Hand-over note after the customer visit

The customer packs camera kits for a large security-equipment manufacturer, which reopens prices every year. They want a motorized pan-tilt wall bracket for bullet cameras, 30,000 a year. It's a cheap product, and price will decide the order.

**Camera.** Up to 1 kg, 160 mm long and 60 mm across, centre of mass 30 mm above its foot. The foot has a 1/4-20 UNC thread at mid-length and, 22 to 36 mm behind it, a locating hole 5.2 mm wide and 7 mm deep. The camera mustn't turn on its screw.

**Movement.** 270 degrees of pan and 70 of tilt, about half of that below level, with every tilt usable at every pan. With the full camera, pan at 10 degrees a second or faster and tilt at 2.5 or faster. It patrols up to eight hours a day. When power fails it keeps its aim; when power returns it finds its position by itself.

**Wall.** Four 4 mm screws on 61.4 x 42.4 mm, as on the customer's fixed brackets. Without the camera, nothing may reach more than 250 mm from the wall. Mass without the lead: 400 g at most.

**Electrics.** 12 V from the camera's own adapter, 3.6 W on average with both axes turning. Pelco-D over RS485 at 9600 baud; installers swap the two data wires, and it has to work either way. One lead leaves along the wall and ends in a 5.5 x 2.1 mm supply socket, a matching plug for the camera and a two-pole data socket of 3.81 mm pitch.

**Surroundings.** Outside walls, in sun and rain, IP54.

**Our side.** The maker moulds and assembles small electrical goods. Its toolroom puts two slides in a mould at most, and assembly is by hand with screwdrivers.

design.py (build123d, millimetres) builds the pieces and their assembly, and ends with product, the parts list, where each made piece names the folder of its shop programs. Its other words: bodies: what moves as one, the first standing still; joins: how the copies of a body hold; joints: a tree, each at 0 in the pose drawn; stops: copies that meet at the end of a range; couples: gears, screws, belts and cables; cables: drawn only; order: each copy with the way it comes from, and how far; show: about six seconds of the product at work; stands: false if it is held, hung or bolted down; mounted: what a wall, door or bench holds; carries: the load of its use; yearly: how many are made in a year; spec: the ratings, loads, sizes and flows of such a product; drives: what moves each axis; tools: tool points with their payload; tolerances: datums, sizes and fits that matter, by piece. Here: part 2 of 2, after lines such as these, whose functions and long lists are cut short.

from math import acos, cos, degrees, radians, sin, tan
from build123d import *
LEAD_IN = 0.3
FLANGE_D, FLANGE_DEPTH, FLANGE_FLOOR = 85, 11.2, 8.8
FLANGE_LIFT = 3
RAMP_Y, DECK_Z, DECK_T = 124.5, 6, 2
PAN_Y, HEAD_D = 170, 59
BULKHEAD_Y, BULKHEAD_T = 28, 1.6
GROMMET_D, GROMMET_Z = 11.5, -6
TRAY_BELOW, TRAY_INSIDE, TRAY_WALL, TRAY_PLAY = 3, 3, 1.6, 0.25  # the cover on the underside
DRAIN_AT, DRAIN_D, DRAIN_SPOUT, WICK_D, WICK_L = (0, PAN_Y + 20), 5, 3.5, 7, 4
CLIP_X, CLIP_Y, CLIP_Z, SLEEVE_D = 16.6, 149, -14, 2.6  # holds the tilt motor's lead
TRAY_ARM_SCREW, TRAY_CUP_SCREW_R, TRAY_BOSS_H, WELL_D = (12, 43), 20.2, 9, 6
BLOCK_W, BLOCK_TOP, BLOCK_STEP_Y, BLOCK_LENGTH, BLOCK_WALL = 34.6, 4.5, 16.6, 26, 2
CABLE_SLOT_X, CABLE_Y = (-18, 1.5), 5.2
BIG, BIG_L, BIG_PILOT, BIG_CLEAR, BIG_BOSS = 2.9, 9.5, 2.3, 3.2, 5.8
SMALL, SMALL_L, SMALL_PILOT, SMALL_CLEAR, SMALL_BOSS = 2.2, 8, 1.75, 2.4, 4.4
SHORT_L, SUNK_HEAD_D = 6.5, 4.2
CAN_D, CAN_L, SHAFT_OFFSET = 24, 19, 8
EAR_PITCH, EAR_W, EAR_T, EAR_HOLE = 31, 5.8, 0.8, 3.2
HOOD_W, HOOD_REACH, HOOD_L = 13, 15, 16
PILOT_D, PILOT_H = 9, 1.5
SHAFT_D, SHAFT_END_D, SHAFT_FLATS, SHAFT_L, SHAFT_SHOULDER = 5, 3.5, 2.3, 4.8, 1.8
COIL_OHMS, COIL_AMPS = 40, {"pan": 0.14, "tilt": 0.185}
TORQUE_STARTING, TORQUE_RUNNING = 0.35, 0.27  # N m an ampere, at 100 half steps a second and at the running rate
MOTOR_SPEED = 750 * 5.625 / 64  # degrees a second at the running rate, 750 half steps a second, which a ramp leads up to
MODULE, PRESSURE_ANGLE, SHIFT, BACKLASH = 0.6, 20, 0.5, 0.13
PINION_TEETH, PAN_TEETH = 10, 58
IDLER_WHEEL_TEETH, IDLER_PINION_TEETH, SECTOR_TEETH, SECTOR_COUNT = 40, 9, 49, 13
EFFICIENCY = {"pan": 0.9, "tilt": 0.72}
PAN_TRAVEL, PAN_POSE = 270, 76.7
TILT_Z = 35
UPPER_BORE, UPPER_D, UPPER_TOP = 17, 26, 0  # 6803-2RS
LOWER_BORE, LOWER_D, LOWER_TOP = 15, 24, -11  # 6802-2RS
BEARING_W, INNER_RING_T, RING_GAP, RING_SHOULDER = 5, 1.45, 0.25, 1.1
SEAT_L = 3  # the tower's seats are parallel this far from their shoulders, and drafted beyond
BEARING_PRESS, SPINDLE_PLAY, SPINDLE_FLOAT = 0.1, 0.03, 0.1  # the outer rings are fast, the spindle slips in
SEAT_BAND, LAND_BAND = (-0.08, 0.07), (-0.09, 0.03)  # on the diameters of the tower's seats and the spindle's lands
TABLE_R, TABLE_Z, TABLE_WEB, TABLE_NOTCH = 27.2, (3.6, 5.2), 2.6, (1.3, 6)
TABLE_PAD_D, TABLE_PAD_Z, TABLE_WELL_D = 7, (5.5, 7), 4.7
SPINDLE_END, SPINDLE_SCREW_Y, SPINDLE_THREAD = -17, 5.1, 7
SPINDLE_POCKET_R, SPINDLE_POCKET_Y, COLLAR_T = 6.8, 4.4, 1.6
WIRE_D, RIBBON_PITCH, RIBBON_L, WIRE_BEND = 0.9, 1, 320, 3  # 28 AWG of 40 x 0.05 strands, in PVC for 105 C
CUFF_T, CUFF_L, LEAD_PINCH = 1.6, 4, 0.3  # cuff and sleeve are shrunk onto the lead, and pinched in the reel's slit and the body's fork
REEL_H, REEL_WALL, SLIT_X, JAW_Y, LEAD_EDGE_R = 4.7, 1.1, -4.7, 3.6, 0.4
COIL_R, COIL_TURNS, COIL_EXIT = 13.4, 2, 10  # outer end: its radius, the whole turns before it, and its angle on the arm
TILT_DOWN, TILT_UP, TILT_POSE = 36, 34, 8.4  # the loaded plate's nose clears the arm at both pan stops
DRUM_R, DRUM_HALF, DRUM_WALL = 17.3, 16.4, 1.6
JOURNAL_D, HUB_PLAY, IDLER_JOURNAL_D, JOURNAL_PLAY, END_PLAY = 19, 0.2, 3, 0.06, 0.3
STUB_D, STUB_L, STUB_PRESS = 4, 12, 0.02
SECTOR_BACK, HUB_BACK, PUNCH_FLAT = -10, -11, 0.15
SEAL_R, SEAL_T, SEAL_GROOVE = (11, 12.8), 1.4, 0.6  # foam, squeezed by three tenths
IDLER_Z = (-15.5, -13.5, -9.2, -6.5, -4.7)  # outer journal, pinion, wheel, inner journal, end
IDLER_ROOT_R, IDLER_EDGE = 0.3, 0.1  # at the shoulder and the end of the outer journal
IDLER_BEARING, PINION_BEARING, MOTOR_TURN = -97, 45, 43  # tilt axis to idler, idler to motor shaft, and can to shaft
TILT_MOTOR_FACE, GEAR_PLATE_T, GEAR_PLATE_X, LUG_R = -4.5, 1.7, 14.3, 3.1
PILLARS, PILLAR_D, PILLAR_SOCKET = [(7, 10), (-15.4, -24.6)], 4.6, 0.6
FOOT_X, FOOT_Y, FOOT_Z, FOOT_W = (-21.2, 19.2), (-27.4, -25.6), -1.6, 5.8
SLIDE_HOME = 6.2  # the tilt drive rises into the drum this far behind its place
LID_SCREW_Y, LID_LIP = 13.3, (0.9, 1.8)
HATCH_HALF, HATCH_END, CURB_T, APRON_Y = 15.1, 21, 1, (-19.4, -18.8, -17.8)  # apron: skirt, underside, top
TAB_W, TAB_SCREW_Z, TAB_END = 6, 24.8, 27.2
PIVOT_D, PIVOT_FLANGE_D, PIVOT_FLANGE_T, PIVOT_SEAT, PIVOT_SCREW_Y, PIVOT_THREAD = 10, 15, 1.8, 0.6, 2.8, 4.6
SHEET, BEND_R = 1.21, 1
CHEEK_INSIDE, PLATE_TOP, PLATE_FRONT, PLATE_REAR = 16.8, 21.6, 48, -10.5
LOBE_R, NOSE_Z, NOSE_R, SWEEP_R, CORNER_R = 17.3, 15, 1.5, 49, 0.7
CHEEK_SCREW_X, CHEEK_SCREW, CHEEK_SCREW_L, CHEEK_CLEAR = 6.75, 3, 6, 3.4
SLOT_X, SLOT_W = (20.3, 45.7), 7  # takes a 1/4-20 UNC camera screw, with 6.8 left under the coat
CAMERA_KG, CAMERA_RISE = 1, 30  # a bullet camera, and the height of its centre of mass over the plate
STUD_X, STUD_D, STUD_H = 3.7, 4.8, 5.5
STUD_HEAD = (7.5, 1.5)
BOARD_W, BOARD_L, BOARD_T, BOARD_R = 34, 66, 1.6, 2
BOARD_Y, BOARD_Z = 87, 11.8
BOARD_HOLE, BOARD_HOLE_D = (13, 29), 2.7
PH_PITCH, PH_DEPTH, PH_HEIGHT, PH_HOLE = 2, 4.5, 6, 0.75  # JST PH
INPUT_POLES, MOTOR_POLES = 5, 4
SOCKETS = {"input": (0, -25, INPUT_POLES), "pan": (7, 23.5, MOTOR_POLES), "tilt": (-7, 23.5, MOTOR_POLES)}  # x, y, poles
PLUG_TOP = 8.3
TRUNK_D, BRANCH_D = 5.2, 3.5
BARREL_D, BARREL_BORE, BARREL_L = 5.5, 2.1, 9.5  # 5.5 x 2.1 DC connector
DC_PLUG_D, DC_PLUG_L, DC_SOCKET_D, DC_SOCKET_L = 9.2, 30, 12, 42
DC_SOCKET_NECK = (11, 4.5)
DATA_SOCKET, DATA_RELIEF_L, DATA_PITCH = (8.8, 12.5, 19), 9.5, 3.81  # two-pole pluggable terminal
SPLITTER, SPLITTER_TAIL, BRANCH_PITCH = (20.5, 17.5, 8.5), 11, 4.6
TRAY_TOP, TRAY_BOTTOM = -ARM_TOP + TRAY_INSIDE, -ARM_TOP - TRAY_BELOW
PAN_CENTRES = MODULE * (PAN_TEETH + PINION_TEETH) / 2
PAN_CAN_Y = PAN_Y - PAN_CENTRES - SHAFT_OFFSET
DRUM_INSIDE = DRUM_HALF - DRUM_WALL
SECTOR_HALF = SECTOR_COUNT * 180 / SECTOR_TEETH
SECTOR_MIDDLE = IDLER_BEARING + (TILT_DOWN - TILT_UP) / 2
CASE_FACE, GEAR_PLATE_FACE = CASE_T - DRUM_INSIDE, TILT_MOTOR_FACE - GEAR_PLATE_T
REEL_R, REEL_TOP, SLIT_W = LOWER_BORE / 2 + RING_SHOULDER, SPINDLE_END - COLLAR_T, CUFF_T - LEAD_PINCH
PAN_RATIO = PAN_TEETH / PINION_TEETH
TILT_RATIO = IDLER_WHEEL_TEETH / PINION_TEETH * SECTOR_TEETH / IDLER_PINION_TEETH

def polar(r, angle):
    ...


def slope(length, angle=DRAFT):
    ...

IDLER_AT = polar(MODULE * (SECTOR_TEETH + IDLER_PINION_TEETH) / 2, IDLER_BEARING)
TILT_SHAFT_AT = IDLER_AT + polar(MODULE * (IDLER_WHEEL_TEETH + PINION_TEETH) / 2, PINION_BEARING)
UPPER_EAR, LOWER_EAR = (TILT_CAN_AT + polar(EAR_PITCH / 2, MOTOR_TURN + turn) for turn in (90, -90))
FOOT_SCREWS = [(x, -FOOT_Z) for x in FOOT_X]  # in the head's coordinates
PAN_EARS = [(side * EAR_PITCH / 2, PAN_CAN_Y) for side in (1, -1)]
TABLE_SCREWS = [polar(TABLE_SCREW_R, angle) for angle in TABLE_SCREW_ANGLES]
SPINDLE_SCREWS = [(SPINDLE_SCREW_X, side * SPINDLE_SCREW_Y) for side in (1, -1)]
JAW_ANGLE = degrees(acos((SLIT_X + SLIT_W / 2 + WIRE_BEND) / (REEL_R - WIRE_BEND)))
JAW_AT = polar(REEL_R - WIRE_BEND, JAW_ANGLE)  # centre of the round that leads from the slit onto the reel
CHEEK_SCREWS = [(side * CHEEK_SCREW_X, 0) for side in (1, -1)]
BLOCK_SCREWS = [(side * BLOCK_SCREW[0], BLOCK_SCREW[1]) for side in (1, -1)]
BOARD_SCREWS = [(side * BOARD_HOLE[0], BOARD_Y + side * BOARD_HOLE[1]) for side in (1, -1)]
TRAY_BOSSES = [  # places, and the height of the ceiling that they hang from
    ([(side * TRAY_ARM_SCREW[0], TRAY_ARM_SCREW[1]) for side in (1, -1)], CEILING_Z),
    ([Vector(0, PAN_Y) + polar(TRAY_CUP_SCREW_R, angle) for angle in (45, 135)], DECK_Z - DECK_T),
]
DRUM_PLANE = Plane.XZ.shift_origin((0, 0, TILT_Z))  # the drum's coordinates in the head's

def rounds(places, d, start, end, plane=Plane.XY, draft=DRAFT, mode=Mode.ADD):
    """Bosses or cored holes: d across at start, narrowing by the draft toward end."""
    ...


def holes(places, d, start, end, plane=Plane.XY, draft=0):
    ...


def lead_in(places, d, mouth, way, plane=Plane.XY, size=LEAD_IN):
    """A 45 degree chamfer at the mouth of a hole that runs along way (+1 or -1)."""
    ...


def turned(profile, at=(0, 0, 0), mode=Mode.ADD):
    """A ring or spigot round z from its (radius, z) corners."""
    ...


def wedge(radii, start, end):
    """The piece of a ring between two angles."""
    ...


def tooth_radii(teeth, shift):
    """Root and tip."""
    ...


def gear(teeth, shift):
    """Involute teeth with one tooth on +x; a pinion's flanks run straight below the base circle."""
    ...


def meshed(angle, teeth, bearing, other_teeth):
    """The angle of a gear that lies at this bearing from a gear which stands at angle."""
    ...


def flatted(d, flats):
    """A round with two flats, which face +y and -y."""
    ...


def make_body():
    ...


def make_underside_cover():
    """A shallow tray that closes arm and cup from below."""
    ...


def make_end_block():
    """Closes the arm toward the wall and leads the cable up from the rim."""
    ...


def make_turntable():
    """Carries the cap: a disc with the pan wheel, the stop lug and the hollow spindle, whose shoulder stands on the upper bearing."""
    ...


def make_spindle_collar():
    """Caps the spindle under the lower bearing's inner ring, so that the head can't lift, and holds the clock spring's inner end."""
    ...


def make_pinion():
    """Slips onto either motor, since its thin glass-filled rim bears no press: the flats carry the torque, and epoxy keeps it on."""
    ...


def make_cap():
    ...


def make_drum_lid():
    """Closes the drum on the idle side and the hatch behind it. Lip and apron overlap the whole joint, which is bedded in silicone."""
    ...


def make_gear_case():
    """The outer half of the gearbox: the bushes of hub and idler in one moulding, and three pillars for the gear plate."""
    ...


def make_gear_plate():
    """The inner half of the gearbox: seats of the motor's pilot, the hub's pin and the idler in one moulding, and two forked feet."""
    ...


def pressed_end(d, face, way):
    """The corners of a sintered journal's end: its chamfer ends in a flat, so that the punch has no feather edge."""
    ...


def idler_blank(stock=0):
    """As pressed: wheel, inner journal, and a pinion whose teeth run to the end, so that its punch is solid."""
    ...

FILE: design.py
def make_idler_gear():
    """Wheel, pinion and both journals in one, round its own axis. The outer journal is turned from the pinion's end."""
    start, pinion = IDLER_Z[:2]
    r, beyond = IDLER_JOURNAL_D / 2, tooth_radii(IDLER_PINION_TEETH, SHIFT)[1] + 1
    with BuildPart() as idler:
        add(idler_blank())
        with BuildSketch(Plane.XZ) as cut:
            Polygon((r - IDLER_EDGE, start), (beyond, start), (beyond, pinion), (r, pinion), (r, start + IDLER_EDGE), align=None)
            fillet(cut.vertices().sort_by_distance((r, pinion, 0))[0], IDLER_ROOT_R)
        revolve(axis=Axis.Z, mode=Mode.SUBTRACT)
    return idler.part


def sector():
    with BuildSketch() as outline:
        add(gear(SECTOR_TEETH, -SHIFT), rotation=SECTOR_MIDDLE)
        add(wedge((JOURNAL_D / 2, DRUM_R), SECTOR_MIDDLE - SECTOR_HALF, SECTOR_MIDDLE + SECTOR_HALF), mode=Mode.INTERSECT)
    return outline.sketch


def make_tilt_hub(drilled=True):
    """The journal that the near cheek is screwed to, with the sector.
    The camera puts 45 N on the teeth, and a hand that slips the motor's clutch 200 N: too much for plastics."""
    with BuildPart() as hub:
        turned([*pressed_end(JOURNAL_D, -CHEEK_INSIDE, 1), (JOURNAL_D / 2, HUB_BACK), (0, HUB_BACK)])
        extrude(Pos(0, 0, CASE_FACE) * sector(), SECTOR_BACK - CASE_FACE, dir=(0, 0, 1))
        step = SECTOR_BACK - HUB_BACK  # formed by the punch's face, so drafted
        turned([(JOURNAL_D / 2, HUB_BACK), (JOURNAL_D / 2 + slope(step, 10), SECTOR_BACK), (JOURNAL_D / 2 - 1, SECTOR_BACK)], mode=Mode.SUBTRACT)
        if drilled:
            holes(CHEEK_SCREWS, CHEEK_SCREW, -CHEEK_INSIDE, HUB_BACK)
            holes([(0, 0)], STUB_D - STUB_PRESS, -CHEEK_INSIDE, HUB_BACK)
            lead_in([(0, 0)], STUB_D - STUB_PRESS, -CHEEK_INSIDE, 1)
    return hub.part


def make_hub_pin():
    """The hub's second journal, which runs in the gear plate; it is pressed in flush with the hub's face."""
    with BuildPart() as pin:
        rounds([(0, 0)], STUB_D, 0, STUB_L, draft=0)
        chamfer(pin.edges().filter_by(GeomType.CIRCLE), STUB_D / 10)
    return pin.part


PIVOT_SHOULDER = CHEEK_INSIDE + SHEET + 0.5


def make_idle_pivot():
    """The far cheek turns on this bush; its screw stands off centre, so that it can't work loose."""
    foot, top, r = DRUM_HALF - PIVOT_SEAT, PIVOT_SHOULDER + PIVOT_FLANGE_T, PIVOT_D / 2
    with BuildPart() as pivot:
        turned([(0, foot), (r - LEAD_IN, foot), (r, foot + LEAD_IN), (r, PIVOT_SHOULDER), (PIVOT_FLANGE_D / 2, PIVOT_SHOULDER), (PIVOT_FLANGE_D / 2, top - 0.6), (PIVOT_FLANGE_D / 2 - 0.6, top), (0, top)])
        holes([(0, PIVOT_SCREW_Y)], 4.6, top, PIVOT_SHOULDER + 0.4)
        holes([(0, PIVOT_SCREW_Y)], SMALL_CLEAR, top, foot)
        with BuildSketch(Plane.XY.offset(foot)) as pocket:
            Circle(r - 1.2)
            with Locations((0, PIVOT_SCREW_Y)):
                Circle(3.2, mode=Mode.SUBTRACT)
            fillet(pocket.vertices().filter_by_position(Axis.Y, 0.5, r), 0.5)
        extrude(amount=PIVOT_SHOULDER + 0.2 - foot, mode=Mode.SUBTRACT)
    return pivot.part


# ---- Camera plate
def cheek_outline():
    """Seen from the side: a round lobe, and a sweep that runs out to the nose."""
    root = PLATE_TOP - SHEET - BEND_R
    with BuildSketch() as outline:
        with BuildLine():
            Polyline((0, 0), (PLATE_REAR, 0), (PLATE_REAR, root), (PLATE_FRONT, root), (PLATE_FRONT, NOSE_Z))
            RadiusArc((PLATE_FRONT, NOSE_Z), (LOBE_R, 0), -SWEEP_R)
            Line((LOBE_R, 0), (0, 0))
        make_face()
        Circle(LOBE_R)
        fillet(outline.vertices().sort_by_distance((PLATE_FRONT, NOSE_Z, 0))[0], NOSE_R)
        fillet([outline.vertices().sort_by_distance(near)[0] for near in ((LOBE_R, 0, 0), (PLATE_REAR, NOSE_Z, 0))], CORNER_R)
    return outline.sketch


PIVOT_HOLE_D, STUD_HOLE_D = PIVOT_D + 0.4, STUD_D + 0.1


def make_camera_plate():
    root = PLATE_TOP - SHEET - BEND_R
    with BuildPart() as plate:
        with BuildSketch(Plane.YZ.offset(PLATE_REAR)):
            RectangleRounded(2 * (CHEEK_INSIDE + SHEET), 2 * PLATE_TOP, BEND_R + SHEET)
            RectangleRounded(2 * CHEEK_INSIDE, 2 * (PLATE_TOP - SHEET), BEND_R, mode=Mode.SUBTRACT)
            with Locations((0, root)):
                Rectangle(HEAD_D, PLATE_TOP, align=(Align.CENTER, Align.MIN), mode=Mode.INTERSECT)
        extrude(amount=PLATE_FRONT - PLATE_REAR)
        for side in (1, -1):
            extrude(Plane.XZ.offset(side * CHEEK_INSIDE) * cheek_outline(), SHEET, dir=(0, -side, 0))
        with BuildSketch(Plane.XY.offset(PLATE_TOP)):
            with Locations((sum(SLOT_X) / 2, 0)):
                SlotOverall(SLOT_X[1] - SLOT_X[0], SLOT_W)
            with Locations((STUD_X, 0)):
                Circle(STUD_HOLE_D / 2)
        extrude(amount=-SHEET, mode=Mode.SUBTRACT)
        holes(CHEEK_SCREWS, CHEEK_CLEAR, 0, -HEAD_D, Plane.XZ)
        holes([(0, 0)], PIVOT_HOLE_D, 0, HEAD_D, Plane.XZ)
    return plate.part


def stud_profile():
    (head_d, head_h), r, top = STUD_HEAD, STUD_D / 2, SHEET + STUD_H
    return [(0, -head_h), (head_d / 2 - LEAD_IN, -head_h), (head_d / 2, LEAD_IN - head_h), (head_d / 2, 0), (r, 0), (r, top - LEAD_IN), (r - LEAD_IN, top), (0, top)]


def make_stud():
    """Keeps the camera from turning on its screw; its head is welded under the plate."""
    with BuildPart() as stud:
        turned(stud_profile())
    return stud.part


# ---- Board
def poles(count):
    return [PH_PITCH * (k - (count - 1) / 2) for k in range(count)]


def make_decoder_board():
    with BuildPart() as board:
        with BuildSketch():
            RectangleRounded(BOARD_W, BOARD_L, BOARD_R)
            with GridLocations(2 * BOARD_HOLE[0], 2 * BOARD_HOLE[1], 2, 2):
                Circle(BOARD_HOLE_D / 2, mode=Mode.SUBTRACT)
            with Locations(*[(x + pole, y) for x, y, count in SOCKETS.values() for pole in poles(count)]):
                Circle(PH_HOLE / 2, mode=Mode.SUBTRACT)
        extrude(amount=BOARD_T)
    return board.part


# ---- Bought parts
ON_BASE = (Align.CENTER, Align.CENTER, Align.MIN)


def make_motor():
    with BuildPart() as motor:
        rounds([(0, -SHAFT_OFFSET)], CAN_D, 0, -CAN_L, draft=0)
        fillet(motor.edges().group_by(Axis.Z)[0], 1)
        with BuildSketch():
            with Locations((0, -SHAFT_OFFSET)):
                SlotCenterToCenter(EAR_PITCH, EAR_W)
                with GridLocations(EAR_PITCH, 0, 2, 1):
                    Circle(EAR_HOLE / 2, mode=Mode.SUBTRACT)
        extrude(amount=-EAR_T)
        with Locations((0, -SHAFT_OFFSET, 0)):
            Box(HOOD_W, HOOD_REACH, HOOD_L, align=(Align.CENTER, Align.MAX, Align.MAX))
        rounds([(0, 0)], PILOT_D, 0, PILOT_H, draft=0)
        holes([(0, 0)], SHAFT_D + 0.06, PILOT_H, -5)
    return motor.part


def make_motor_shaft():
    with BuildPart() as shaft:
        rounds([(0, 0)], SHAFT_D, -5, SHAFT_SHOULDER, draft=0)
        extrude(Pos(0, 0, SHAFT_SHOULDER) * flatted(SHAFT_END_D, SHAFT_FLATS), SHAFT_L - SHAFT_SHOULDER)
    return shaft.part


def make_inner_ring(bore):
    with BuildPart() as ring:
        rounds([(0, 0)], bore + 2 * INNER_RING_T, 0, BEARING_W, draft=0)
        holes([(0, 0)], bore, 0, BEARING_W)
    return ring.part


def make_outer_ring(bore, outside):
    with BuildPart() as ring:
        rounds([(0, 0)], outside, 0, BEARING_W, draft=0)
        chamfer(ring.edges().filter_by(GeomType.CIRCLE), LEAD_IN)
        holes([(0, 0)], bore + 2 * (INNER_RING_T + RING_GAP), 0, BEARING_W)
    return ring.part


def make_wick():
    """Draws water out of the cover's sump, and keeps dust and insects out.."""
    with BuildPart() as wick:
        rounds([(0, 0)], WICK_D, 0, WICK_L, draft=0)
    return wick.part


def make_seal():
    (inner, outer), thick = SEAL_R, SEAL_T
    with BuildPart() as seal:
        turned([(inner, 0), (outer, 0), (outer, thick), (inner, thick)])
    return seal.part


def cross_recess(d, top):
    with BuildSketch(Plane.XY.offset(top)) as cross:
        Rectangle(1.1 * d, 0.32 * d)
        Rectangle(0.32 * d, 1.1 * d)
    extrude(cross.sketch, -0.4 * d, taper=12, mode=Mode.SUBTRACT)


def make_screw(d, length, pointed=True):
    """Pan-head screw with a cross recess: a tapping screw, or a machine screw with a chamfered end."""
    head_r, head_h, tip_r, tip_l = (k * d for k in ((0.95, 0.83, 0.1, 0.8) if pointed else (0.93, 0.8, 0.38, 0.12)))
    with BuildPart() as screw:
        with BuildSketch(Plane.XZ):
            with BuildLine():
                Polyline((0.62 * d, head_h), (0, head_h), (0, -length), (tip_r, -length), (d / 2, tip_l - length), (d / 2, 0), (head_r, 0), (head_r, 0.4 * d))
                TangentArc((head_r, 0.4 * d), (0.62 * d, head_h), tangent=(0, 1))
            make_face()
        revolve(axis=Axis.Z)
        cross_recess(d, head_h)
    return screw.part


def make_sunk_screw():
    r = SMALL / 2
    with BuildPart() as screw:
        turned([(0, -SMALL_L), (0.2, -SMALL_L), (r, 1.8 - SMALL_L), (r, r - SUNK_HEAD_D / 2 - 0.1), (SUNK_HEAD_D / 2, -0.1), (SUNK_HEAD_D / 2, 0), (0, 0)])
        cross_recess(SMALL, 0)
    return screw.part


def make_socket(count):
    """JST PH top-entry socket with its keyway; origin on the board under the middle of its pins."""
    length = PH_PITCH * count + 1.9
    with BuildPart() as socket:
        with Locations((0, -0.55, 0)):
            Box(length, PH_DEPTH, PH_HEIGHT, align=ON_BASE)
        with Locations((0, -0.55, 1.5)):
            Box(length - 1, PH_DEPTH - 1, PH_HEIGHT, align=ON_BASE, mode=Mode.SUBTRACT)
        with Locations((0, 1.5, 2.5)):
            Box(length - 5, 1, PH_HEIGHT, align=ON_BASE, mode=Mode.SUBTRACT)
        rounds([(x, 0) for x in poles(count)], 0.6, -3.4, 5.5, draft=0)
    return socket.part


def make_plug(count):
    """JST PH crimp housing with its key, in the socket's coordinates."""
    length = PH_PITCH * count + 1.9
    with BuildPart() as plug:
        with Locations((0, -0.55, 1.5)):
            Box(length - 1, PH_DEPTH - 1, PLUG_TOP - 1.5, align=ON_BASE)
        with Locations((0, 1.4, 2.7)):
            Box(length - 5.2, 0.6, PLUG_TOP - 2.7, align=ON_BASE)
        with Locations((0, -0.55, PLUG_TOP - 1)):
            Box(length - 0.1, PH_DEPTH, 1, align=ON_BASE)
        holes([(x, 0) for x in poles(count)], 0.6, 1.5, 5.6)
    return plug.part


GROMMET_ENDS = (-5, BULKHEAD_T + 3.5)


def make_grommet():
    """Moulded onto the trunk."""
    r, bore = GROMMET_D / 2, TRUNK_D / 2
    tail, nose = GROMMET_ENDS
    with BuildPart() as grommet:
        turned([(bore, tail), (bore + 1.2, tail), (bore + 1.8, -2), (r + 1.5, -2), (r + 1.5, 0), (r + 0.4, 0), (r + 0.4, BULKHEAD_T + 0.3), (r + 0.8, BULKHEAD_T + 0.3), (r - 1, nose), (bore, nose)])
    return grommet.part


def strain_relief(d_tip, d_root, length, grooves, cable, bridge_angle, stagger=0):
    """A ribbed cone from z = 0, where the cable leaves; each groove is bridged on two sides, turned by stagger from the one before."""
    turned([(0, 0), (d_tip / 2 - 0.4, 0), (d_tip / 2, 0.4), (d_root / 2, length), (0, length)])
    for k in range(grooves):
        with BuildSketch(Plane.XY.offset(length * (k + 0.7) / (grooves + 0.6))) as groove:
            Circle(d_root)
            Circle(cable / 2 + 0.5, mode=Mode.SUBTRACT)
            Rectangle(3 * d_root, 1.2, rotation=bridge_angle + k * stagger, mode=Mode.SUBTRACT)
        extrude(groove.sketch, 1, mode=Mode.SUBTRACT)
    holes([(0, 0)], cable, 0, 1)


def make_dc_plug():
    r, relief = DC_PLUG_D / 2, 10.5
    with BuildPart() as plug:
        strain_relief(7.2, 8.2, relief, 3, BRANCH_D, 15)
        turned([(0, relief), (r - 0.5, relief), (r - 0.2, relief + 0.4), (r - 0.4, DC_PLUG_L - 0.6), (r - 1, DC_PLUG_L), (0, DC_PLUG_L)])
        with BuildSketch(Plane.XY.offset(relief + 3)):
            RectangleRounded(DC_PLUG_D, DC_PLUG_D, 3)
        extrude(amount=11.5)
        with Locations(*[(side * r, 0, relief + z) for side in (1, -1) for z in (4.5, 6.5, 8.5)]):
            Box(0.7, DC_PLUG_D, 0.7, mode=Mode.SUBTRACT)
    return plug.part


def make_barrel():
    with BuildPart() as barrel:
        turned([(BARREL_BORE / 2, 0), (BARREL_D / 2, 0), (BARREL_D / 2, BARREL_L - 1), (BARREL_BORE / 2, BARREL_L - 1)])
    return barrel.part


def make_barrel_tip():
    with BuildPart() as tip:
        turned([(BARREL_BORE / 2, 0), (BARREL_D / 2, 0), (BARREL_D / 2, 0.6), (BARREL_D / 2 - 0.4, 1), (BARREL_BORE / 2, 1)])
    return tip.part


def make_dc_socket():
    r, relief = DC_SOCKET_D / 2, 17
    neck_r, step = DC_SOCKET_NECK[0] / 2, relief + DC_SOCKET_NECK[1]
    with BuildPart() as socket:
        strain_relief(6.8, 8.8, relief, 4, BRANCH_D, 75, 90)
        turned([(0, relief), (neck_r - 0.4, relief), (neck_r, relief + 0.4), (neck_r, step), (r, step + 0.4), (r, DC_SOCKET_L - 1), (r - 1, DC_SOCKET_L), (0, DC_SOCKET_L)])
        holes([(0, 0)], BARREL_D + 0.2, DC_SOCKET_L, DC_SOCKET_L - BARREL_L)
        rounds([(0, 0)], BARREL_BORE - 0.1, DC_SOCKET_L - BARREL_L, DC_SOCKET_L - 1.5, draft=0)
    return socket.part


def make_data_socket():
    width, height, length = DATA_SOCKET
    end = DATA_RELIEF_L + length
    with BuildPart() as socket:
        strain_relief(6.6, 8, DATA_RELIEF_L, 3, BRANCH_D, 75)
        with BuildSketch(Plane.XY.offset(DATA_RELIEF_L)):
            RectangleRounded(width, height - 3.5, 0.8)
        with BuildSketch(Plane.XY.offset(DATA_RELIEF_L + length / 2)):
            RectangleRounded(width + 0.6, height, 0.8)
        with BuildSketch(Plane.XY.offset(end)):
            RectangleRounded(width, height - 2, 0.8)
        loft(ruled=True)
        with Locations((0, 4, end), (0, 1.2, end)):  # latches
            Box(width + 2.4, 1.6, 3, align=(Align.CENTER, Align.CENTER, Align.MAX))
        with Locations(*[(side * width / 2, 0, DATA_RELIEF_L + length / 2 - 1) for side in (1, -1)]):  # sunk grip panels
            Box(0.8, height - 5.5, length - 7, mode=Mode.SUBTRACT)
        with Locations((0, 0, end)):
            Box(width - 1.4, 6, 14, mode=Mode.SUBTRACT)
        rounds([(side * DATA_PITCH / 2, 0) for side in (1, -1)], 0.9, end - 7, end - 2.5, draft=0)
    return socket.part


def make_splitter():
    """The trunk enters at z = 0; the three branches leave the far end, side by side along x."""
    length, width, thick = SPLITTER
    end = SPLITTER_TAIL + length
    with BuildPart() as splitter:
        with BuildSketch(Plane.XY.offset(SPLITTER_TAIL)):
            RectangleRounded(width, thick, 2.6)
        extrude(amount=length)
        fillet(splitter.edges().group_by(Axis.Z)[0], 2.5)
        fillet(splitter.edges().group_by(Axis.Z)[-1], 0.6)
        strain_relief(9, 10, SPLITTER_TAIL, 2, TRUNK_D, 90)
        rounds([(0, 0)], 10, SPLITTER_TAIL, SPLITTER_TAIL + 3, draft=12)
        holes([(k * BRANCH_PITCH, 0) for k in (-1, 0, 1)], BRANCH_D, end, end - 1)
        for side in (1, -1):
            face = Plane((0, side * thick / 2, end), x_dir=(0, 0, -1), z_dir=(0, side, 0))
            for along, long in ((7, 10), (9.3, 8.5), (11.6, 6.5)):  # grip ribs
                with BuildSketch(face):
                    with Locations((along, 0)):
                        SlotOverall(long, 1.1, rotation=90)
                extrude(amount=0.4)
            with BuildSketch(face.offset(0.4)):  # marks of the pins that held the wires in the mould
                with Locations((3.6, 4.8), (3.6, -4.8)):
                    Rectangle(3.2, 2.4)
                with Locations((6.8, 0), (15, 0)):
                    Circle(0.65)
            extrude(amount=-2.4, mode=Mode.SUBTRACT)
    return splitter.part


# ---- Where everything stands
def facing(at, way, x=None):
    return Plane(at, x_dir=x, z_dir=way).location


def lying(at, azimuth, roll=0):
    """A connector on the floor, with its z along azimuth and its y up."""
    return Pos(at) * Rot(0, 0, azimuth + 90) * Rot(90, 0, 0) * Rot(0, 0, roll)


def spot(place, *point):
    return (place * Pos(*point)).position


def heading(place, *way):
    return (spot(place, *way) - place.position).normalized()


FLIP = Rot(180, 0, 0)
ARM = Pos(0, 0, FLANGE_D / 2 + FLANGE_LIFT)
DECK = ARM * Pos(0, PAN_Y, DECK_Z)
HEAD = DECK * Rot(0, 0, 90 + PAN_POSE)
DRUM = HEAD * DRUM_PLANE.location
HUB = DRUM * Rot(0, 0, -TILT_POSE)
PLATE = HEAD * Pos(0, 0, TILT_Z) * Rot(0, TILT_POSE, 0)
BOARD = ARM * Pos(0, BOARD_Y, BOARD_Z) * Rot(0, 180, 0)
SOCKET = {name: BOARD * Pos(x, y, BOARD_T) for name, (x, y, count) in SOCKETS.items()}
GROMMET = ARM * facing((0, BULKHEAD_Y, GROMMET_Z), (0, 1, 0))

UPPER_BEARING, LOWER_BEARING = (Pos(0, 0, top - BEARING_W) for top in (UPPER_TOP, LOWER_TOP))
PAN_MOTOR = DECK * Pos(0, -PAN_CENTRES, -DECK_T)
PAN_SHAFT = PAN_MOTOR * Rot(0, 0, meshed(90 + PAN_POSE, PAN_TEETH, -90, PINION_TEETH))
IDLER_ANGLE = meshed(SECTOR_MIDDLE - TILT_POSE, SECTOR_TEETH, IDLER_BEARING, IDLER_PINION_TEETH)
IDLER = DRUM * Pos(IDLER_AT) * Rot(0, 0, IDLER_ANGLE)
TILT_FACE = DRUM * Pos(TILT_SHAFT_AT) * Pos(0, 0, TILT_MOTOR_FACE)

TILT_MOTOR = TILT_FACE * Rot(0, 0, MOTOR_TURN + 90) * FLIP
TILT_SHAFT = TILT_FACE * Rot(0, 0, meshed(IDLER_ANGLE, IDLER_WHEEL_TEETH, PINION_BEARING, PINION_TEETH)) * FLIP

SPLIT = lying((-50.9, 24, 9.4), 129, -70)
DC_PLUG = lying((-108.9, 116.1, DC_PLUG_D / 2), 103.3)
DC_SOCKET = lying((-102, 118.9, DC_SOCKET_D / 2), 90.3)
DATA = lying((-88.9, 139.2, 7.2), 90.5, 14)

BIG_SCREWS = [
    *[ARM * facing((x, BLOCK_STEP_Y, z), (0, -1, 0)) for x, z in BLOCK_SCREWS],
    *[ARM * Pos(Vector(place)) * Pos(0, 0, ceiling - TRAY_BOSS_H - TRAY_WALL) * FLIP for places, ceiling in TRAY_BOSSES for place in places],
]
SMALL_SCREWS = [
    *[DRUM * Pos(x, y, TILT_MOTOR_FACE) for x, y in PILLARS],
    DRUM * Pos(LOWER_EAR) * Pos(0, 0, TILT_MOTOR_FACE + EAR_T),
    HEAD * Pos(0, -TAB_SCREW_Z, TILT_Z + APRON_Y[2] - slope(TAB_SCREW_Z - DRUM_INSIDE)),
    *[HEAD * Pos(place) * Pos(0, 0, TABLE_PAD_Z[0]) * FLIP for place in TABLE_SCREWS],
    DRUM * Pos(0, PIVOT_SCREW_Y, PIVOT_SHOULDER + 0.4),
    *[HEAD * Pos(x, y, SPINDLE_END - COLLAR_T) * FLIP for x, y in SPINDLE_SCREWS],
    *[ARM * Pos(x, y, BOARD_Z - BOARD_T) * FLIP for x, y in BOARD_SCREWS],
]
SHORT_SCREWS = [
    DRUM * Pos(UPPER_EAR) * Pos(0, 0, TILT_MOTOR_FACE + EAR_T),
    *[HEAD * Pos(x, y, TILT_Z + FOOT_Y[0]) * FLIP for x, y in FOOT_SCREWS],
    *[ARM * Pos(x, y, DECK_Z - DECK_T - EAR_T) * FLIP for x, y in PAN_EARS],
]


# ---- Wiring
UP, DOWN, TO_WALL, FROM_WALL = Vector(0, 0, 1), Vector(0, 0, -1), Vector(0, -1, 0), Vector(0, 1, 0)
IDLE_SIDE = heading(DRUM, 0, 0, 1)
CORE_D = 1.2
HOOD_EXIT = (-HOOD_W / 2, 2.5 - SHAFT_OFFSET - HOOD_REACH, -4.2)


def station(body, place, point, way):
    return [body, spot(place, *point), heading(place, *way)]


def laid(*points):
    """Stations for a cable that lies in a smooth curve through these points."""
    points = [Vector(p) for p in points]
    return [["arm", here, (after - before).normalized()] for before, here, after in zip(points, points[1:], points[2:])]


def quarter_bend(start, way, toward, radius, body="arm"):
    """Stations on a quarter circle."""
    return [[body, start + (way * sin(a) + toward * (1 - cos(a))) * radius, way * cos(a) + toward * sin(a)] for a in map(radians, (0, 30, 60, 90))]


def motor_wires(through):
    """Four wires side by side."""
    return [{"d": WIRE_D, "finish": colour + " plastic", "through": through(x / PH_PITCH)} for x, colour in zip(poles(MOTOR_POLES), ("blue", "yellow", "orange", "pink"))]


def at_hood(body, motor_place, k):
    x, y, z = HOOD_EXIT
    return station(body, motor_place, (x, y, z + k), (-1, 0, 0))


def at_plug(socket, k):
    return station("arm", SOCKET[socket], (k * PH_PITCH, -0.55, PLUG_TOP), (0, 0, -1))


def in_sleeve(body, end, k):
    return station(body, end, (*polar(0.6, 90 * k),), (0, 0, 1))


def pan_way(k):
    return [at_hood("arm", PAN_MOTOR, k), station("arm", ARM, (-13 - k, PAN_CAN_Y - 19, k - 3), (0, -1, -0.8)),
            station("arm", ARM, (-9 - 1.6 * k, BOARD_Y + 29, -7), (0.3, -1, 0)), at_plug("pan", k)]


def ribbon_z(k):
    return REEL_TOP - REEL_H / 2 + k * RIBBON_PITCH


def in_cuff(k, along):
    return station("head", HEAD, (SLIT_X, JAW_AT.Y - CUFF_L + along, ribbon_z(k)), (0, 1, 0))


def spindle_way(k):
    """From the tilt motor down the spindle to the cuff; all of it turns with the head."""
    y, outward = JAW_AT.Y - CUFF_L - WIRE_BEND, heading(HEAD, -1, 0, 0)
    return [at_hood("head", TILT_MOTOR, k), station("head", HEAD, ((1 - k) * RIBBON_PITCH, k * RIBBON_PITCH, TABLE_Z[0]), (0, 0, -1)),
            *quarter_bend(spot(HEAD, SLIT_X + 2 * WIRE_BEND + (MOTOR_POLES / 2 - k) * RIBBON_PITCH, y, ribbon_z(k) + WIRE_BEND), DOWN, outward, WIRE_BEND, "head"),
            *quarter_bend(spot(HEAD, SLIT_X + WIRE_BEND, y, ribbon_z(k)), outward, heading(HEAD, 0, 1, 0), WIRE_BEND, "head")]


def clock_spring(k, steps=32):
    """From the cuff round the jaw, and clockwise outward to the sleeve; the turns between these two lie free."""
    start, inner = 90 + PAN_POSE + JAW_ANGLE, REEL_R + SLIT_W / 2
    wrap = 360 * COIL_TURNS + start - COIL_EXIT
    spiral = [(inner + (COIL_R - inner) * n / steps, start - wrap * n / steps) for n in range(steps + 1)]
    return [in_cuff(k, CUFF_L),
            *[station("arm" if n else "head", DECK, polar(r, angle) + (0, 0, ribbon_z(k)), polar(r, angle - 90) + polar((COIL_R - inner) / radians(wrap), angle))
              for n, (r, angle) in enumerate(spiral)],
            in_sleeve("arm", SLEEVE_START, k)]


def branch(k, end, *points):
    start = station("arm", SPLIT, (k * BRANCH_PITCH, 0, SPLITTER_TAIL + SPLITTER[0] - 1), (0, 0, 1))
    finish = station("arm", end, (0, 0, 1), (0, 0, 1))
    return {"d": BRANCH_D, "finish": PIGTAIL, "through": [start, *laid(start[1], *points, finish[1]), finish]}


PIGTAIL, SHELL, GREY = "#e4e6ee plastic", "#eeeef4 plastic", "#c6ced0 paint"
TRUNK_END, TRUNK_BEND = GROMMET_ENDS[1] + 4, 17
TRUNK_RISE = Vector(0, CABLE_Y, TRUNK_D / 2 + TRUNK_BEND)  # inside the end block
# The tilt motor's ribbon is held by its cuff on the head and by its sleeve on the arm; between them pan winds and unwinds it,
# without twist. It is split into single wires before the cuff and from the sleeve on.
SLEEVE_START, SLEEVE_END = ARM * facing((CLIP_X, CLIP_Y + 2, CLIP_Z), (0, -1, 0), (1, 0, 0)), ARM * facing((12, BOARD_Y + 37, -11), (-0.25, -1, 0.2))

# Supply: 12 V from the user's adapter at the DC socket. The splitter passes it on to the camera's DC plug (2 A) and,
# on the trunk's red and black cores, to J1 on the board (0.3 A, 0.4 at the peak: fuse F1, reverse diode D1, suppressor D2).
# 12 V rail: the two stepper drivers, each with two bridges of 1 A. 5 V rail: regulator U1, 15 mA, for U2 and U3.
# RS485 socket: orange and yellow cores, J1, receiver U3, controller U2, which tries both polarities.
# Pan motor: four wires to J2, driver U4, 0.14 A a phase. Tilt motor: four wires down the spindle and round the clock spring to J3, driver U5, 0.185 A a phase.
# There are no brakes, encoders or stop button: steps are counted from the hard stops. With the coils off the motor's
# detent of 0.049 N m holds 1.07 N m at the tilt axis, without friction; the camera asks 0.64 at the slot's front.
cables = [
    {"d": TRUNK_D, "finish": PIGTAIL, "through": [
        station("arm", SPLIT, (0, 0, 1), (0, 0, -1)),
        ["arm", (-38, 13.5, 5.2), (0.76, -0.6, -0.25)],
        *quarter_bend(TRUNK_RISE - (TRUNK_BEND, 0, TRUNK_BEND), Vector(1, 0, 0), UP, TRUNK_BEND),
        *quarter_bend(Vector(0, CABLE_Y, GROMMET.position.Z - TRUNK_BEND), UP, FROM_WALL, TRUNK_BEND),
        station("arm", GROMMET, (0, 0, TRUNK_END), (0, 0, 1))]},
    branch(-1, DATA, (-77.8, 70.5, 10.5), (-84.7, 92.3, 7.5), (-88.6, 116.2, 7)),
    branch(0, DC_PLUG, (-86.9, 69, 7), (-95.7, 82.5, 6), (-103.3, 99, 4.8)),
    branch(1, DC_SOCKET, (-85.2, 70, 2.4), (-94.4, 85.6, 2.6), (-101, 103.5, 4.8)),
    *[{"d": CORE_D, "finish": colour + " plastic", "through": [
        station("arm", ARM, (-x * 0.45, BULKHEAD_Y + TRUNK_END, GROMMET_Z), (0, 1, 0)), station("arm", SOCKET["input"], (x, -0.55, PLUG_TOP), (0, 0, -1))]}
      for x, colour in zip(poles(INPUT_POLES), ("red", "black", None, "orange", "yellow")) if colour],
    *motor_wires(pan_way),
    *motor_wires(lambda k: [*spindle_way(k), *clock_spring(k)]),
    {"d": CUFF_T, "finish": "black plastic", "through": [in_cuff(0, 0), in_cuff(0, CUFF_L)]},
    {"d": SLEEVE_D, "finish": "black plastic", "through": [
        station("arm", SLEEVE_START, (0, 0, 0), (0, 0, 1)),
        station("arm", ARM, (CLIP_X, CLIP_Y - 6, CLIP_Z), (0, -1, 0)),
        station("arm", SLEEVE_END, (0, 0, 0), (0, 0, 1))]},
    *motor_wires(lambda k: [in_sleeve("arm", SLEEVE_END, k), at_plug("tilt", k)]),
]


def copies(name, *numbers):
    return [f"{name}-{n}" for n in numbers]


def put(names, way, travel):
    return {"put": names, "from": way, "travel": travel}


def moulded(name, material, finish):
    return {name: {"folder": name.lower().replace(" ", "_"), "material": material, "finish": finish}}


MOTOR = (f"24BYJ48 geared stepper motor, bipolar, 12 V drive, {COIL_OHMS} ohm and 0.2 A a phase, 64:1, detent 0.049 N m, "
         f"slip clutch 0.08 to 0.11 N m, shaft ordered {SHAFT_L} long with a {SHAFT_END_D} end; for tilt with a fine-stranded ribbon {RIBBON_L} long")
LEAD = "CCTV pigtail: 12 V DC plug 5.5 x 2.1"
PAN_AXIS, TILT_AXIS = DECK.position, DRUM.position

if __name__ == "__main__":
    motor, motor_shaft, pinion = make_motor(), make_motor_shaft(), make_pinion()
    big_screw, small_screw, short_screw = make_screw(BIG, BIG_L), make_screw(SMALL, SMALL_L), make_screw(SMALL, SHORT_L)
    cheek_screw = make_screw(CHEEK_SCREW, CHEEK_SCREW_L, pointed=False)
    motor_socket, motor_plug = make_socket(MOTOR_POLES), make_plug(MOTOR_POLES)
    assembly = Compound(children=[
        ARM * make_body(),  # Body-1
        ARM * make_end_block(),  # End block-1
        ARM * make_underside_cover(),  # Underside cover-1
        ARM * Pos(*DRAIN_AT, TRAY_BOTTOM + TRAY_WALL - WICK_L) * make_wick(),  # Drain wick-1
        DECK * UPPER_BEARING * make_outer_ring(UPPER_BORE, UPPER_D),  # Bearing outer ring-1
        HEAD * UPPER_BEARING * make_inner_ring(UPPER_BORE),  # Bearing inner ring-1
        DECK * LOWER_BEARING * make_outer_ring(LOWER_BORE, LOWER_D),  # Lower bearing outer ring-1
        HEAD * LOWER_BEARING * make_inner_ring(LOWER_BORE),  # Lower bearing inner ring-1
        HEAD * make_turntable(),  # Turntable-1
        HEAD * make_spindle_collar(),  # Spindle collar-1
        HEAD * make_cap(),  # Cap-1
        PAN_MOTOR * motor,  # Motor-1
        PAN_SHAFT * motor_shaft,  # Motor shaft-1
        PAN_SHAFT * Pos(0, 0, SHAFT_SHOULDER) * pinion,  # Pinion-1
        TILT_MOTOR * motor,  # Motor-2
        TILT_SHAFT * motor_shaft,  # Motor shaft-2
        TILT_SHAFT * Pos(0, 0, SHAFT_SHOULDER) * pinion,  # Pinion-2
        DRUM * make_drum_lid(),  # Drum lid-1
        DRUM * make_gear_plate(),  # Gear plate-1
        DRUM * make_gear_case(),  # Gear case-1
        IDLER * make_idler_gear(),  # Idler gear-1
        HUB * make_tilt_hub(),  # Tilt hub-1
        HUB * Pos(0, 0, -CHEEK_INSIDE) * make_hub_pin(),  # Hub pin-1
        DRUM * Pos(0, 0, -DRUM_HALF + SEAL_GROOVE - SEAL_T) * make_seal(),  # Hub seal-1
        DRUM * make_idle_pivot(),  # Idle pivot-1
        PLATE * make_camera_plate(),  # Camera plate-1
        PLATE * Pos(STUD_X, 0, PLATE_TOP - SHEET) * make_stud(),  # Stud-1
        *[HUB * Pos(x, y, -CHEEK_INSIDE - SHEET) * FLIP * cheek_screw for x, y in CHEEK_SCREWS],  # Cheek screw
        DRUM * Pos(0, LID_SCREW_Y, DRUM_HALF) * make_sunk_screw(),  # Lid screw-1
        *[place * big_screw for place in BIG_SCREWS],  # Large screw
        *[place * small_screw for place in SMALL_SCREWS],  # Small screw
        *[place * short_screw for place in SHORT_SCREWS],  # Short screw
        BOARD * make_decoder_board(),  # Decoder board-1
        SOCKET["input"] * make_socket(INPUT_POLES),  # Input socket-1
        SOCKET["input"] * make_plug(INPUT_POLES),  # Input plug-1
        *[SOCKET[name] * motor_socket for name in ("pan", "tilt")],  # Motor socket
        *[SOCKET[name] * motor_plug for name in ("pan", "tilt")],  # Motor plug
        GROMMET * make_grommet(),  # Grommet-1
        SPLIT * make_splitter(),  # Splitter-1
        DC_PLUG * make_dc_plug(),  # DC plug-1
        DC_PLUG * Pos(0, 0, DC_PLUG_L) * make_barrel(),  # Plug barrel-1
        DC_PLUG * Pos(0, 0, DC_PLUG_L + BARREL_L - 1) * make_barrel_tip(),  # Barrel insulator-1
        DC_SOCKET * make_dc_socket(),  # DC socket-1
        DATA * make_data_socket(),  # RS485 socket-1
    ])

product = {
    "name": "Motorized pan-tilt camera bracket",
    "yearly": 30000,
    "pieces": {
        **moulded("Body", "ABS", SHELL),  # the shells are of a UV-stabilised grade
        **moulded("End block", "ABS", SHELL),
        **moulded("Underside cover", "ABS", SHELL),
        **moulded("Cap", "ABS", SHELL),
        **moulded("Drum lid", "ABS", SHELL),
        **moulded("Turntable", "PA6-GF30", "black plastic"),
        **moulded("Gear plate", "acetal (POM)", "black plastic"),
        **moulded("Gear case", "acetal (POM)", "white plastic"),
        **moulded("Spindle collar", "PA6-GF30", "black plastic"),
        **moulded("Pinion", "PBT-GF30", "white plastic"),
        **moulded("Idle pivot", "acetal (POM)", "white plastic"),
        "Idler gear": {"folder": "idler_gear", "material": "sintered steel", "finish": "blackened steel"},
        "Tilt hub": {"folder": "tilt_hub", "material": "sintered steel", "finish": "blackened steel"},
        "Camera plate": {"folder": "camera_plate", "material": "steel DC01", "finish": GREY},
        "Stud": {"folder": "stud", "material": "cold-heading steel C10C", "finish": GREY},
        "Decoder board": {"folder": "decoder_board", "material": "FR4", "finish": "green plastic"},
        "Motor": {"bought": MOTOR, "material": "steel", "finish": "zinc steel", "grams": 27},
        "Motor shaft": {"bought": MOTOR, "material": "brass", "finish": "brass", "grams": 1.3},
        "Bearing outer ring": {"bought": "BEARING 6803"},
        "Bearing inner ring": {"bought": "BEARING 6803"},
        "Lower bearing outer ring": {"bought": "BEARING 6802"},
        "Lower bearing inner ring": {"bought": "BEARING 6802"},
        "Hub pin": {"bought": f"ISO2338 {STUB_D}x{STUB_L}"},
        "Drain wick": {"bought": f"polyester felt plug {WICK_D} x {WICK_L}", "material": "felt", "finish": "white felt"},
        "Hub seal": {"bought": f"closed-cell EPDM foam washer {2 * SEAL_R[0]} x {2 * SEAL_R[1]} x {SEAL_T}, greased", "material": "foam", "finish": "black rubber"},
        "Cheek screw": {"bought": f"ISO7045 M{CHEEK_SCREW}x{CHEEK_SCREW_L}", "finish": "chrome"},  # with a locking patch
        "Large screw": {"bought": f"TAPPING {BIG}x{BIG_L}"},
        "Small screw": {"bought": f"TAPPING {SMALL}x{SMALL_L}"},
        "Short screw": {"bought": f"TAPPING {SMALL}x{SHORT_L}"},
        "Lid screw": {"bought": f"countersunk tapping screw ST{SMALL} x {SMALL_L}, ISO 7050", "material": "steel", "finish": "zinc steel",
                      "threads": [{"male": True, "d": SMALL, "pitch": -0.8, "from": [0, 0, -1.1], "to": [0, 0, -SMALL_L]}]},
        "Input socket": {"bought": "JST PH socket B5B-PH-K, 2 A", "material": "PA6", "finish": "white plastic", "grams": 0.4},
        "Motor socket": {"bought": "JST PH socket B4B-PH-K, 2 A", "material": "PA6", "finish": "white plastic", "grams": 0.3},
        "Input plug": {"bought": "JST PH plug PHR-5, 2 A", "material": "PA6", "finish": "#e8dfc4 plastic", "grams": 0.4},
        "Motor plug": {"bought": "JST PH plug PHR-4, 2 A", "material": "PA6", "finish": "#e8dfc4 plastic", "grams": 0.3},
        "Grommet": {"bought": "CCTV pigtail: moulded-on strain relief grommet", "material": "TPE", "finish": PIGTAIL, "grams": 1},
        "Splitter": {"bought": "CCTV pigtail: moulded three-way cable splitter", "material": "PVC", "finish": PIGTAIL, "grams": 6},
        "DC plug": {"bought": LEAD, "material": "PVC", "finish": PIGTAIL, "grams": 3},
        "Plug barrel": {"bought": LEAD, "material": "brass", "finish": "chrome", "grams": 1},
        "Barrel insulator": {"bought": LEAD, "material": "PA6", "finish": "black plastic", "grams": 0.1},
        "DC socket": {"bought": "CCTV pigtail: 12 V DC socket 5.5 x 2.1", "material": "PVC", "finish": PIGTAIL, "grams": 5},
        "RS485 socket": {"bought": "CCTV pigtail: two-pole RS485 socket, 3.81 mm pitch", "material": "PVC", "finish": PIGTAIL, "grams": 4},
    },
    "bodies": {
        "arm": ["Body-1"],
        "pan shaft": ["Motor shaft-1", "Pinion-1"],
        "head": ["Cap-1", "Turntable-1", "Spindle collar-1", "Bearing inner ring-1", "Lower bearing inner ring-1", "Drum lid-1", "Motor-2", "Gear case-1", "Gear plate-1",
                 "Hub seal-1", "Idle pivot-1", "Lid screw-1", *copies("Small screw", *range(1, 11)), *copies("Short screw", 1, 2, 3)],
        "tilt shaft": ["Motor shaft-2", "Pinion-2"],
        "idler": ["Idler gear-1"],
        "plate": ["Camera plate-1", "Stud-1", "Tilt hub-1", "Hub pin-1", *copies("Cheek screw", 1, 2)],
    },
    "joins": [
        *[[ring, "Body-1", "press"] for ring in ("Bearing outer ring-1", "Lower bearing outer ring-1")],  # each against its shoulder
        ["Drum lid-1", "Cap-1", "glue"],  # a bead of silicone all round seals it; its two screws hold it
        ["Drain wick-1", "Underside cover-1", "press"],
        ["Hub pin-1", "Tilt hub-1", "press"],
        # Two-part epoxy for 120 C on the degreased shaft, cured against the shoulder before the motor goes in
        ["Pinion-1", "Motor shaft-1", "glue"],
        ["Pinion-2", "Motor shaft-2", "glue"],
        ["Stud-1", "Camera plate-1", "weld"],  # before the coat
        ["Grommet-1", "Body-1", "snap"],
        *[[socket, "Decoder board-1", "solder"] for socket in ("Input socket-1", "Motor socket-1", "Motor socket-2")],
        # The plugs hold by their spring contacts and a friction lock
        ["Input plug-1", "Input socket-1", "press"],
        ["Motor plug-1", "Motor socket-1", "press"],
        ["Motor plug-2", "Motor socket-2", "press"],
    ],
    "joints": [
        {"name": "pan", "type": "hinge", "on": "arm", "moves": "head", "at": PAN_AXIS, "axis": UP, "range": [-PAN_TRAVEL / 2 - PAN_POSE, PAN_TRAVEL / 2 - PAN_POSE]},
        {"name": "pan motor", "type": "hinge", "on": "arm", "moves": "pan shaft", "at": PAN_MOTOR.position, "axis": UP},
        {"name": "tilt", "type": "hinge", "on": "head", "moves": "plate", "at": TILT_AXIS, "axis": IDLE_SIDE, "range": [TILT_POSE - TILT_DOWN, TILT_POSE + TILT_UP]},
        {"name": "tilt idler", "type": "hinge", "on": "head", "moves": "idler", "at": spot(IDLER, 0, 0, IDLER_Z[2]), "axis": IDLE_SIDE},
        {"name": "tilt motor", "type": "hinge", "on": "head", "moves": "tilt shaft", "at": TILT_MOTOR.position, "axis": IDLE_SIDE},
    ],
    "couples": [
        {"follows": "pan motor", "drive": "pan", "ratio": -PAN_RATIO, "between": ["Pinion-1", "Turntable-1"]},
        {"follows": "tilt idler", "drive": "tilt", "ratio": -SECTOR_TEETH / IDLER_PINION_TEETH, "between": ["Idler gear-1", "Tilt hub-1"]},
        {"follows": "tilt motor", "drive": "tilt idler", "ratio": -IDLER_WHEEL_TEETH / PINION_TEETH, "between": ["Pinion-2", "Idler gear-1"]},
    ],
    "stops": [
        *[{"joint": "pan", "at": side * PAN_TRAVEL / 2 - PAN_POSE, "between": ["Turntable-1", "Body-1"]} for side in (1, -1)],
        *[{"joint": "tilt", "at": TILT_POSE + end, "between": ["Tilt hub-1", "Cap-1"]} for end in (-TILT_DOWN, TILT_UP)],
    ],
    "drives": [
        {"joint": joint, "by": [f"Motor-{n}", f"Motor shaft-{n}"], "rated": round(TORQUE_RUNNING * COIL_AMPS[joint] * ratio * EFFICIENCY[joint], 2),
         "peak": round(TORQUE_STARTING * COIL_AMPS[joint] * ratio * EFFICIENCY[joint], 2), "speed": round(MOTOR_SPEED / ratio, 1)}
        for joint, n, ratio in (("pan", 1, PAN_RATIO), ("tilt", 2, TILT_RATIO))
    ],
    # The tool point is the centre of mass of a camera that is screwed to the middle of the slot
    "tools": [{"on": "Camera plate-1", "at": spot(PLATE, sum(SLOT_X) / 2, 0, PLATE_TOP + CAMERA_RISE), "payload_kg": CAMERA_KG}],
    "carries": [{"on": ["Camera plate-1"], "newtons": 10}],
    "cables": cables,
    "order": [
        {"group": "tilt motor", "steps": [{"put": ["Motor-2", "Motor shaft-2"]}, put(["Pinion-2"], -IDLE_SIDE, 10)]},
        {"group": "hub", "steps": [{"put": ["Tilt hub-1"]}, put(["Hub pin-1"], -IDLE_SIDE, 20)]},
        {"group": "tilt drive", "steps": [  # stacked on the case in plain view, greased, closed and run before it goes into the drum
            {"put": ["Gear case-1"]},
            put(["@hub"], IDLE_SIDE, 20),
            put(["Idler gear-1"], IDLE_SIDE, 20),
            put(["Gear plate-1"], IDLE_SIDE, 20),
            put(copies("Small screw", 1, 2), IDLE_SIDE, 20),
            put(["@tilt motor"], IDLE_SIDE, 20),
            put(["Small screw-3", "Short screw-1"], IDLE_SIDE, 30)]},
        {"group": "camera plate", "steps": [{"put": ["Camera plate-1"]}, put(["Stud-1"], heading(PLATE, 0, 0, -1), 50)]},
        {"group": "head", "steps": [
            {"put": ["Cap-1"]},
            {"put": ["@tilt drive"], "path": [IDLE_SIDE * SLIDE_HOME, DOWN * 55]},
            put(copies("Short screw", 2, 3), DOWN, 25),
            put(["Drum lid-1"], IDLE_SIDE, 25),
            put(["Lid screw-1"], IDLE_SIDE, 25),
            put(["Small screw-4"], UP, 25),
            put(["Turntable-1"], DOWN, 20),  # over the motor's lead, which hangs out of the open cap
            put(copies("Small screw", 5, 6, 7), DOWN, 30),
            put(["Hub seal-1"], -IDLE_SIDE, 20),
            put(["@camera plate"], UP, 45),
            put(copies("Cheek screw", 1, 2), -IDLE_SIDE, 25),
            put(["Idle pivot-1"], IDLE_SIDE, 20),
            put(["Small screw-8"], IDLE_SIDE, 25)]},
        {"group": "pan drive", "steps": [{"put": ["Motor-1", "Motor shaft-1"]}, put(["Pinion-1"], UP, 10)]},
        {"group": "board", "steps": [{"put": ["Decoder board-1"]}, put(["Input socket-1", *copies("Motor socket", 1, 2)], DOWN, 10)]},
        {"group": "cover", "steps": [{"put": ["Underside cover-1"]}, put(["Drain wick-1"], UP, 30)]},
        {"put": ["Body-1"]},
        put(["Bearing outer ring-1", "Bearing inner ring-1"], UP, 25),
        put(["Lower bearing outer ring-1", "Lower bearing inner ring-1"], DOWN, 45),
        put(["@head"], UP, 45),
        put(["Spindle collar-1"], DOWN, 40),  # over the tilt motor's plug
        put(copies("Small screw", 9, 10), DOWN, 45),
        put(["@pan drive"], DOWN, 55),
        put(copies("Short screw", 4, 5), DOWN, 55),
        put(["@board"], DOWN, 65),
        put(copies("Small screw", 11, 12), DOWN, 65),
        # Grommet, input plug, splitter and the three ends come as one pigtail, threaded in plug first
        put(["Grommet-1"], TO_WALL, 40),
        # The tilt motor's cuff goes into the reel's slit, its ribbon round the reel and its sleeve into the fork
        put(["Input plug-1", *copies("Motor plug", 1, 2)], DOWN, 55),
        put(["End block-1"], TO_WALL, 35),
        put(copies("Large screw", 1, 2), TO_WALL, 35),
        put(["@cover"], DOWN, 55),  # with the head at its left stop, where the clock spring is wound small
        put(copies("Large screw", 3, 4, 5, 6), DOWN, 65),
        put(["Splitter-1"], UP, 25),
        put(["DC socket-1"], UP, 25),
        put(["RS485 socket-1"], UP, 25),
        put(["DC plug-1", "Plug barrel-1", "Barrel insulator-1"], UP, 25),
    ],
    "show": [
        {"move": {"pan": -PAN_POSE, "tilt": TILT_POSE}, "seconds": 1.2},
        {"move": {"tilt": TILT_POSE - TILT_DOWN + 2}, "seconds": 0.8},
        {"move": {"pan": -PAN_POSE - 125}, "seconds": 1.4},
        {"move": {"tilt": TILT_POSE + TILT_UP - 2}, "seconds": 1},
        {"move": {"pan": 50, "tilt": -10}, "seconds": 2},
        {"move": {"pan": 0, "tilt": 0}, "seconds": 0.7},
    ],
    # The moulds' steel is fitted to the pan bearings, so that each outer ring is tight and the spindle still slips in
    "tolerances": {
        "Body": {"features": [{"at": ((d - BEARING_PRESS) / 2, PAN_Y, DECK_Z + z), "size": SEAT_BAND}
                              for d, z in ((UPPER_D, UPPER_TOP - BEARING_W + SEAT_L / 2), (LOWER_D, LOWER_TOP - SEAT_L / 2))]},
        "Turntable": {"features": [{"at": ((bore - SPINDLE_PLAY) / 2, 0, top - BEARING_W / 2), "size": LAND_BAND}
                                   for bore, top in ((UPPER_BORE, UPPER_TOP), (LOWER_BORE, LOWER_TOP))]},
    },
    "stands": False,
    "mounted": ["Body-1"],
    # Splashes are kept out by the sealed lid, the hub's seal, the grommet and overlaps that face down. What still gets in
    # leaves by the drains, below the pan motor, and the board is varnished.
    "spec": {"grams": 320, "volts": 12, "watts": 3.6, "ip": 54},
}
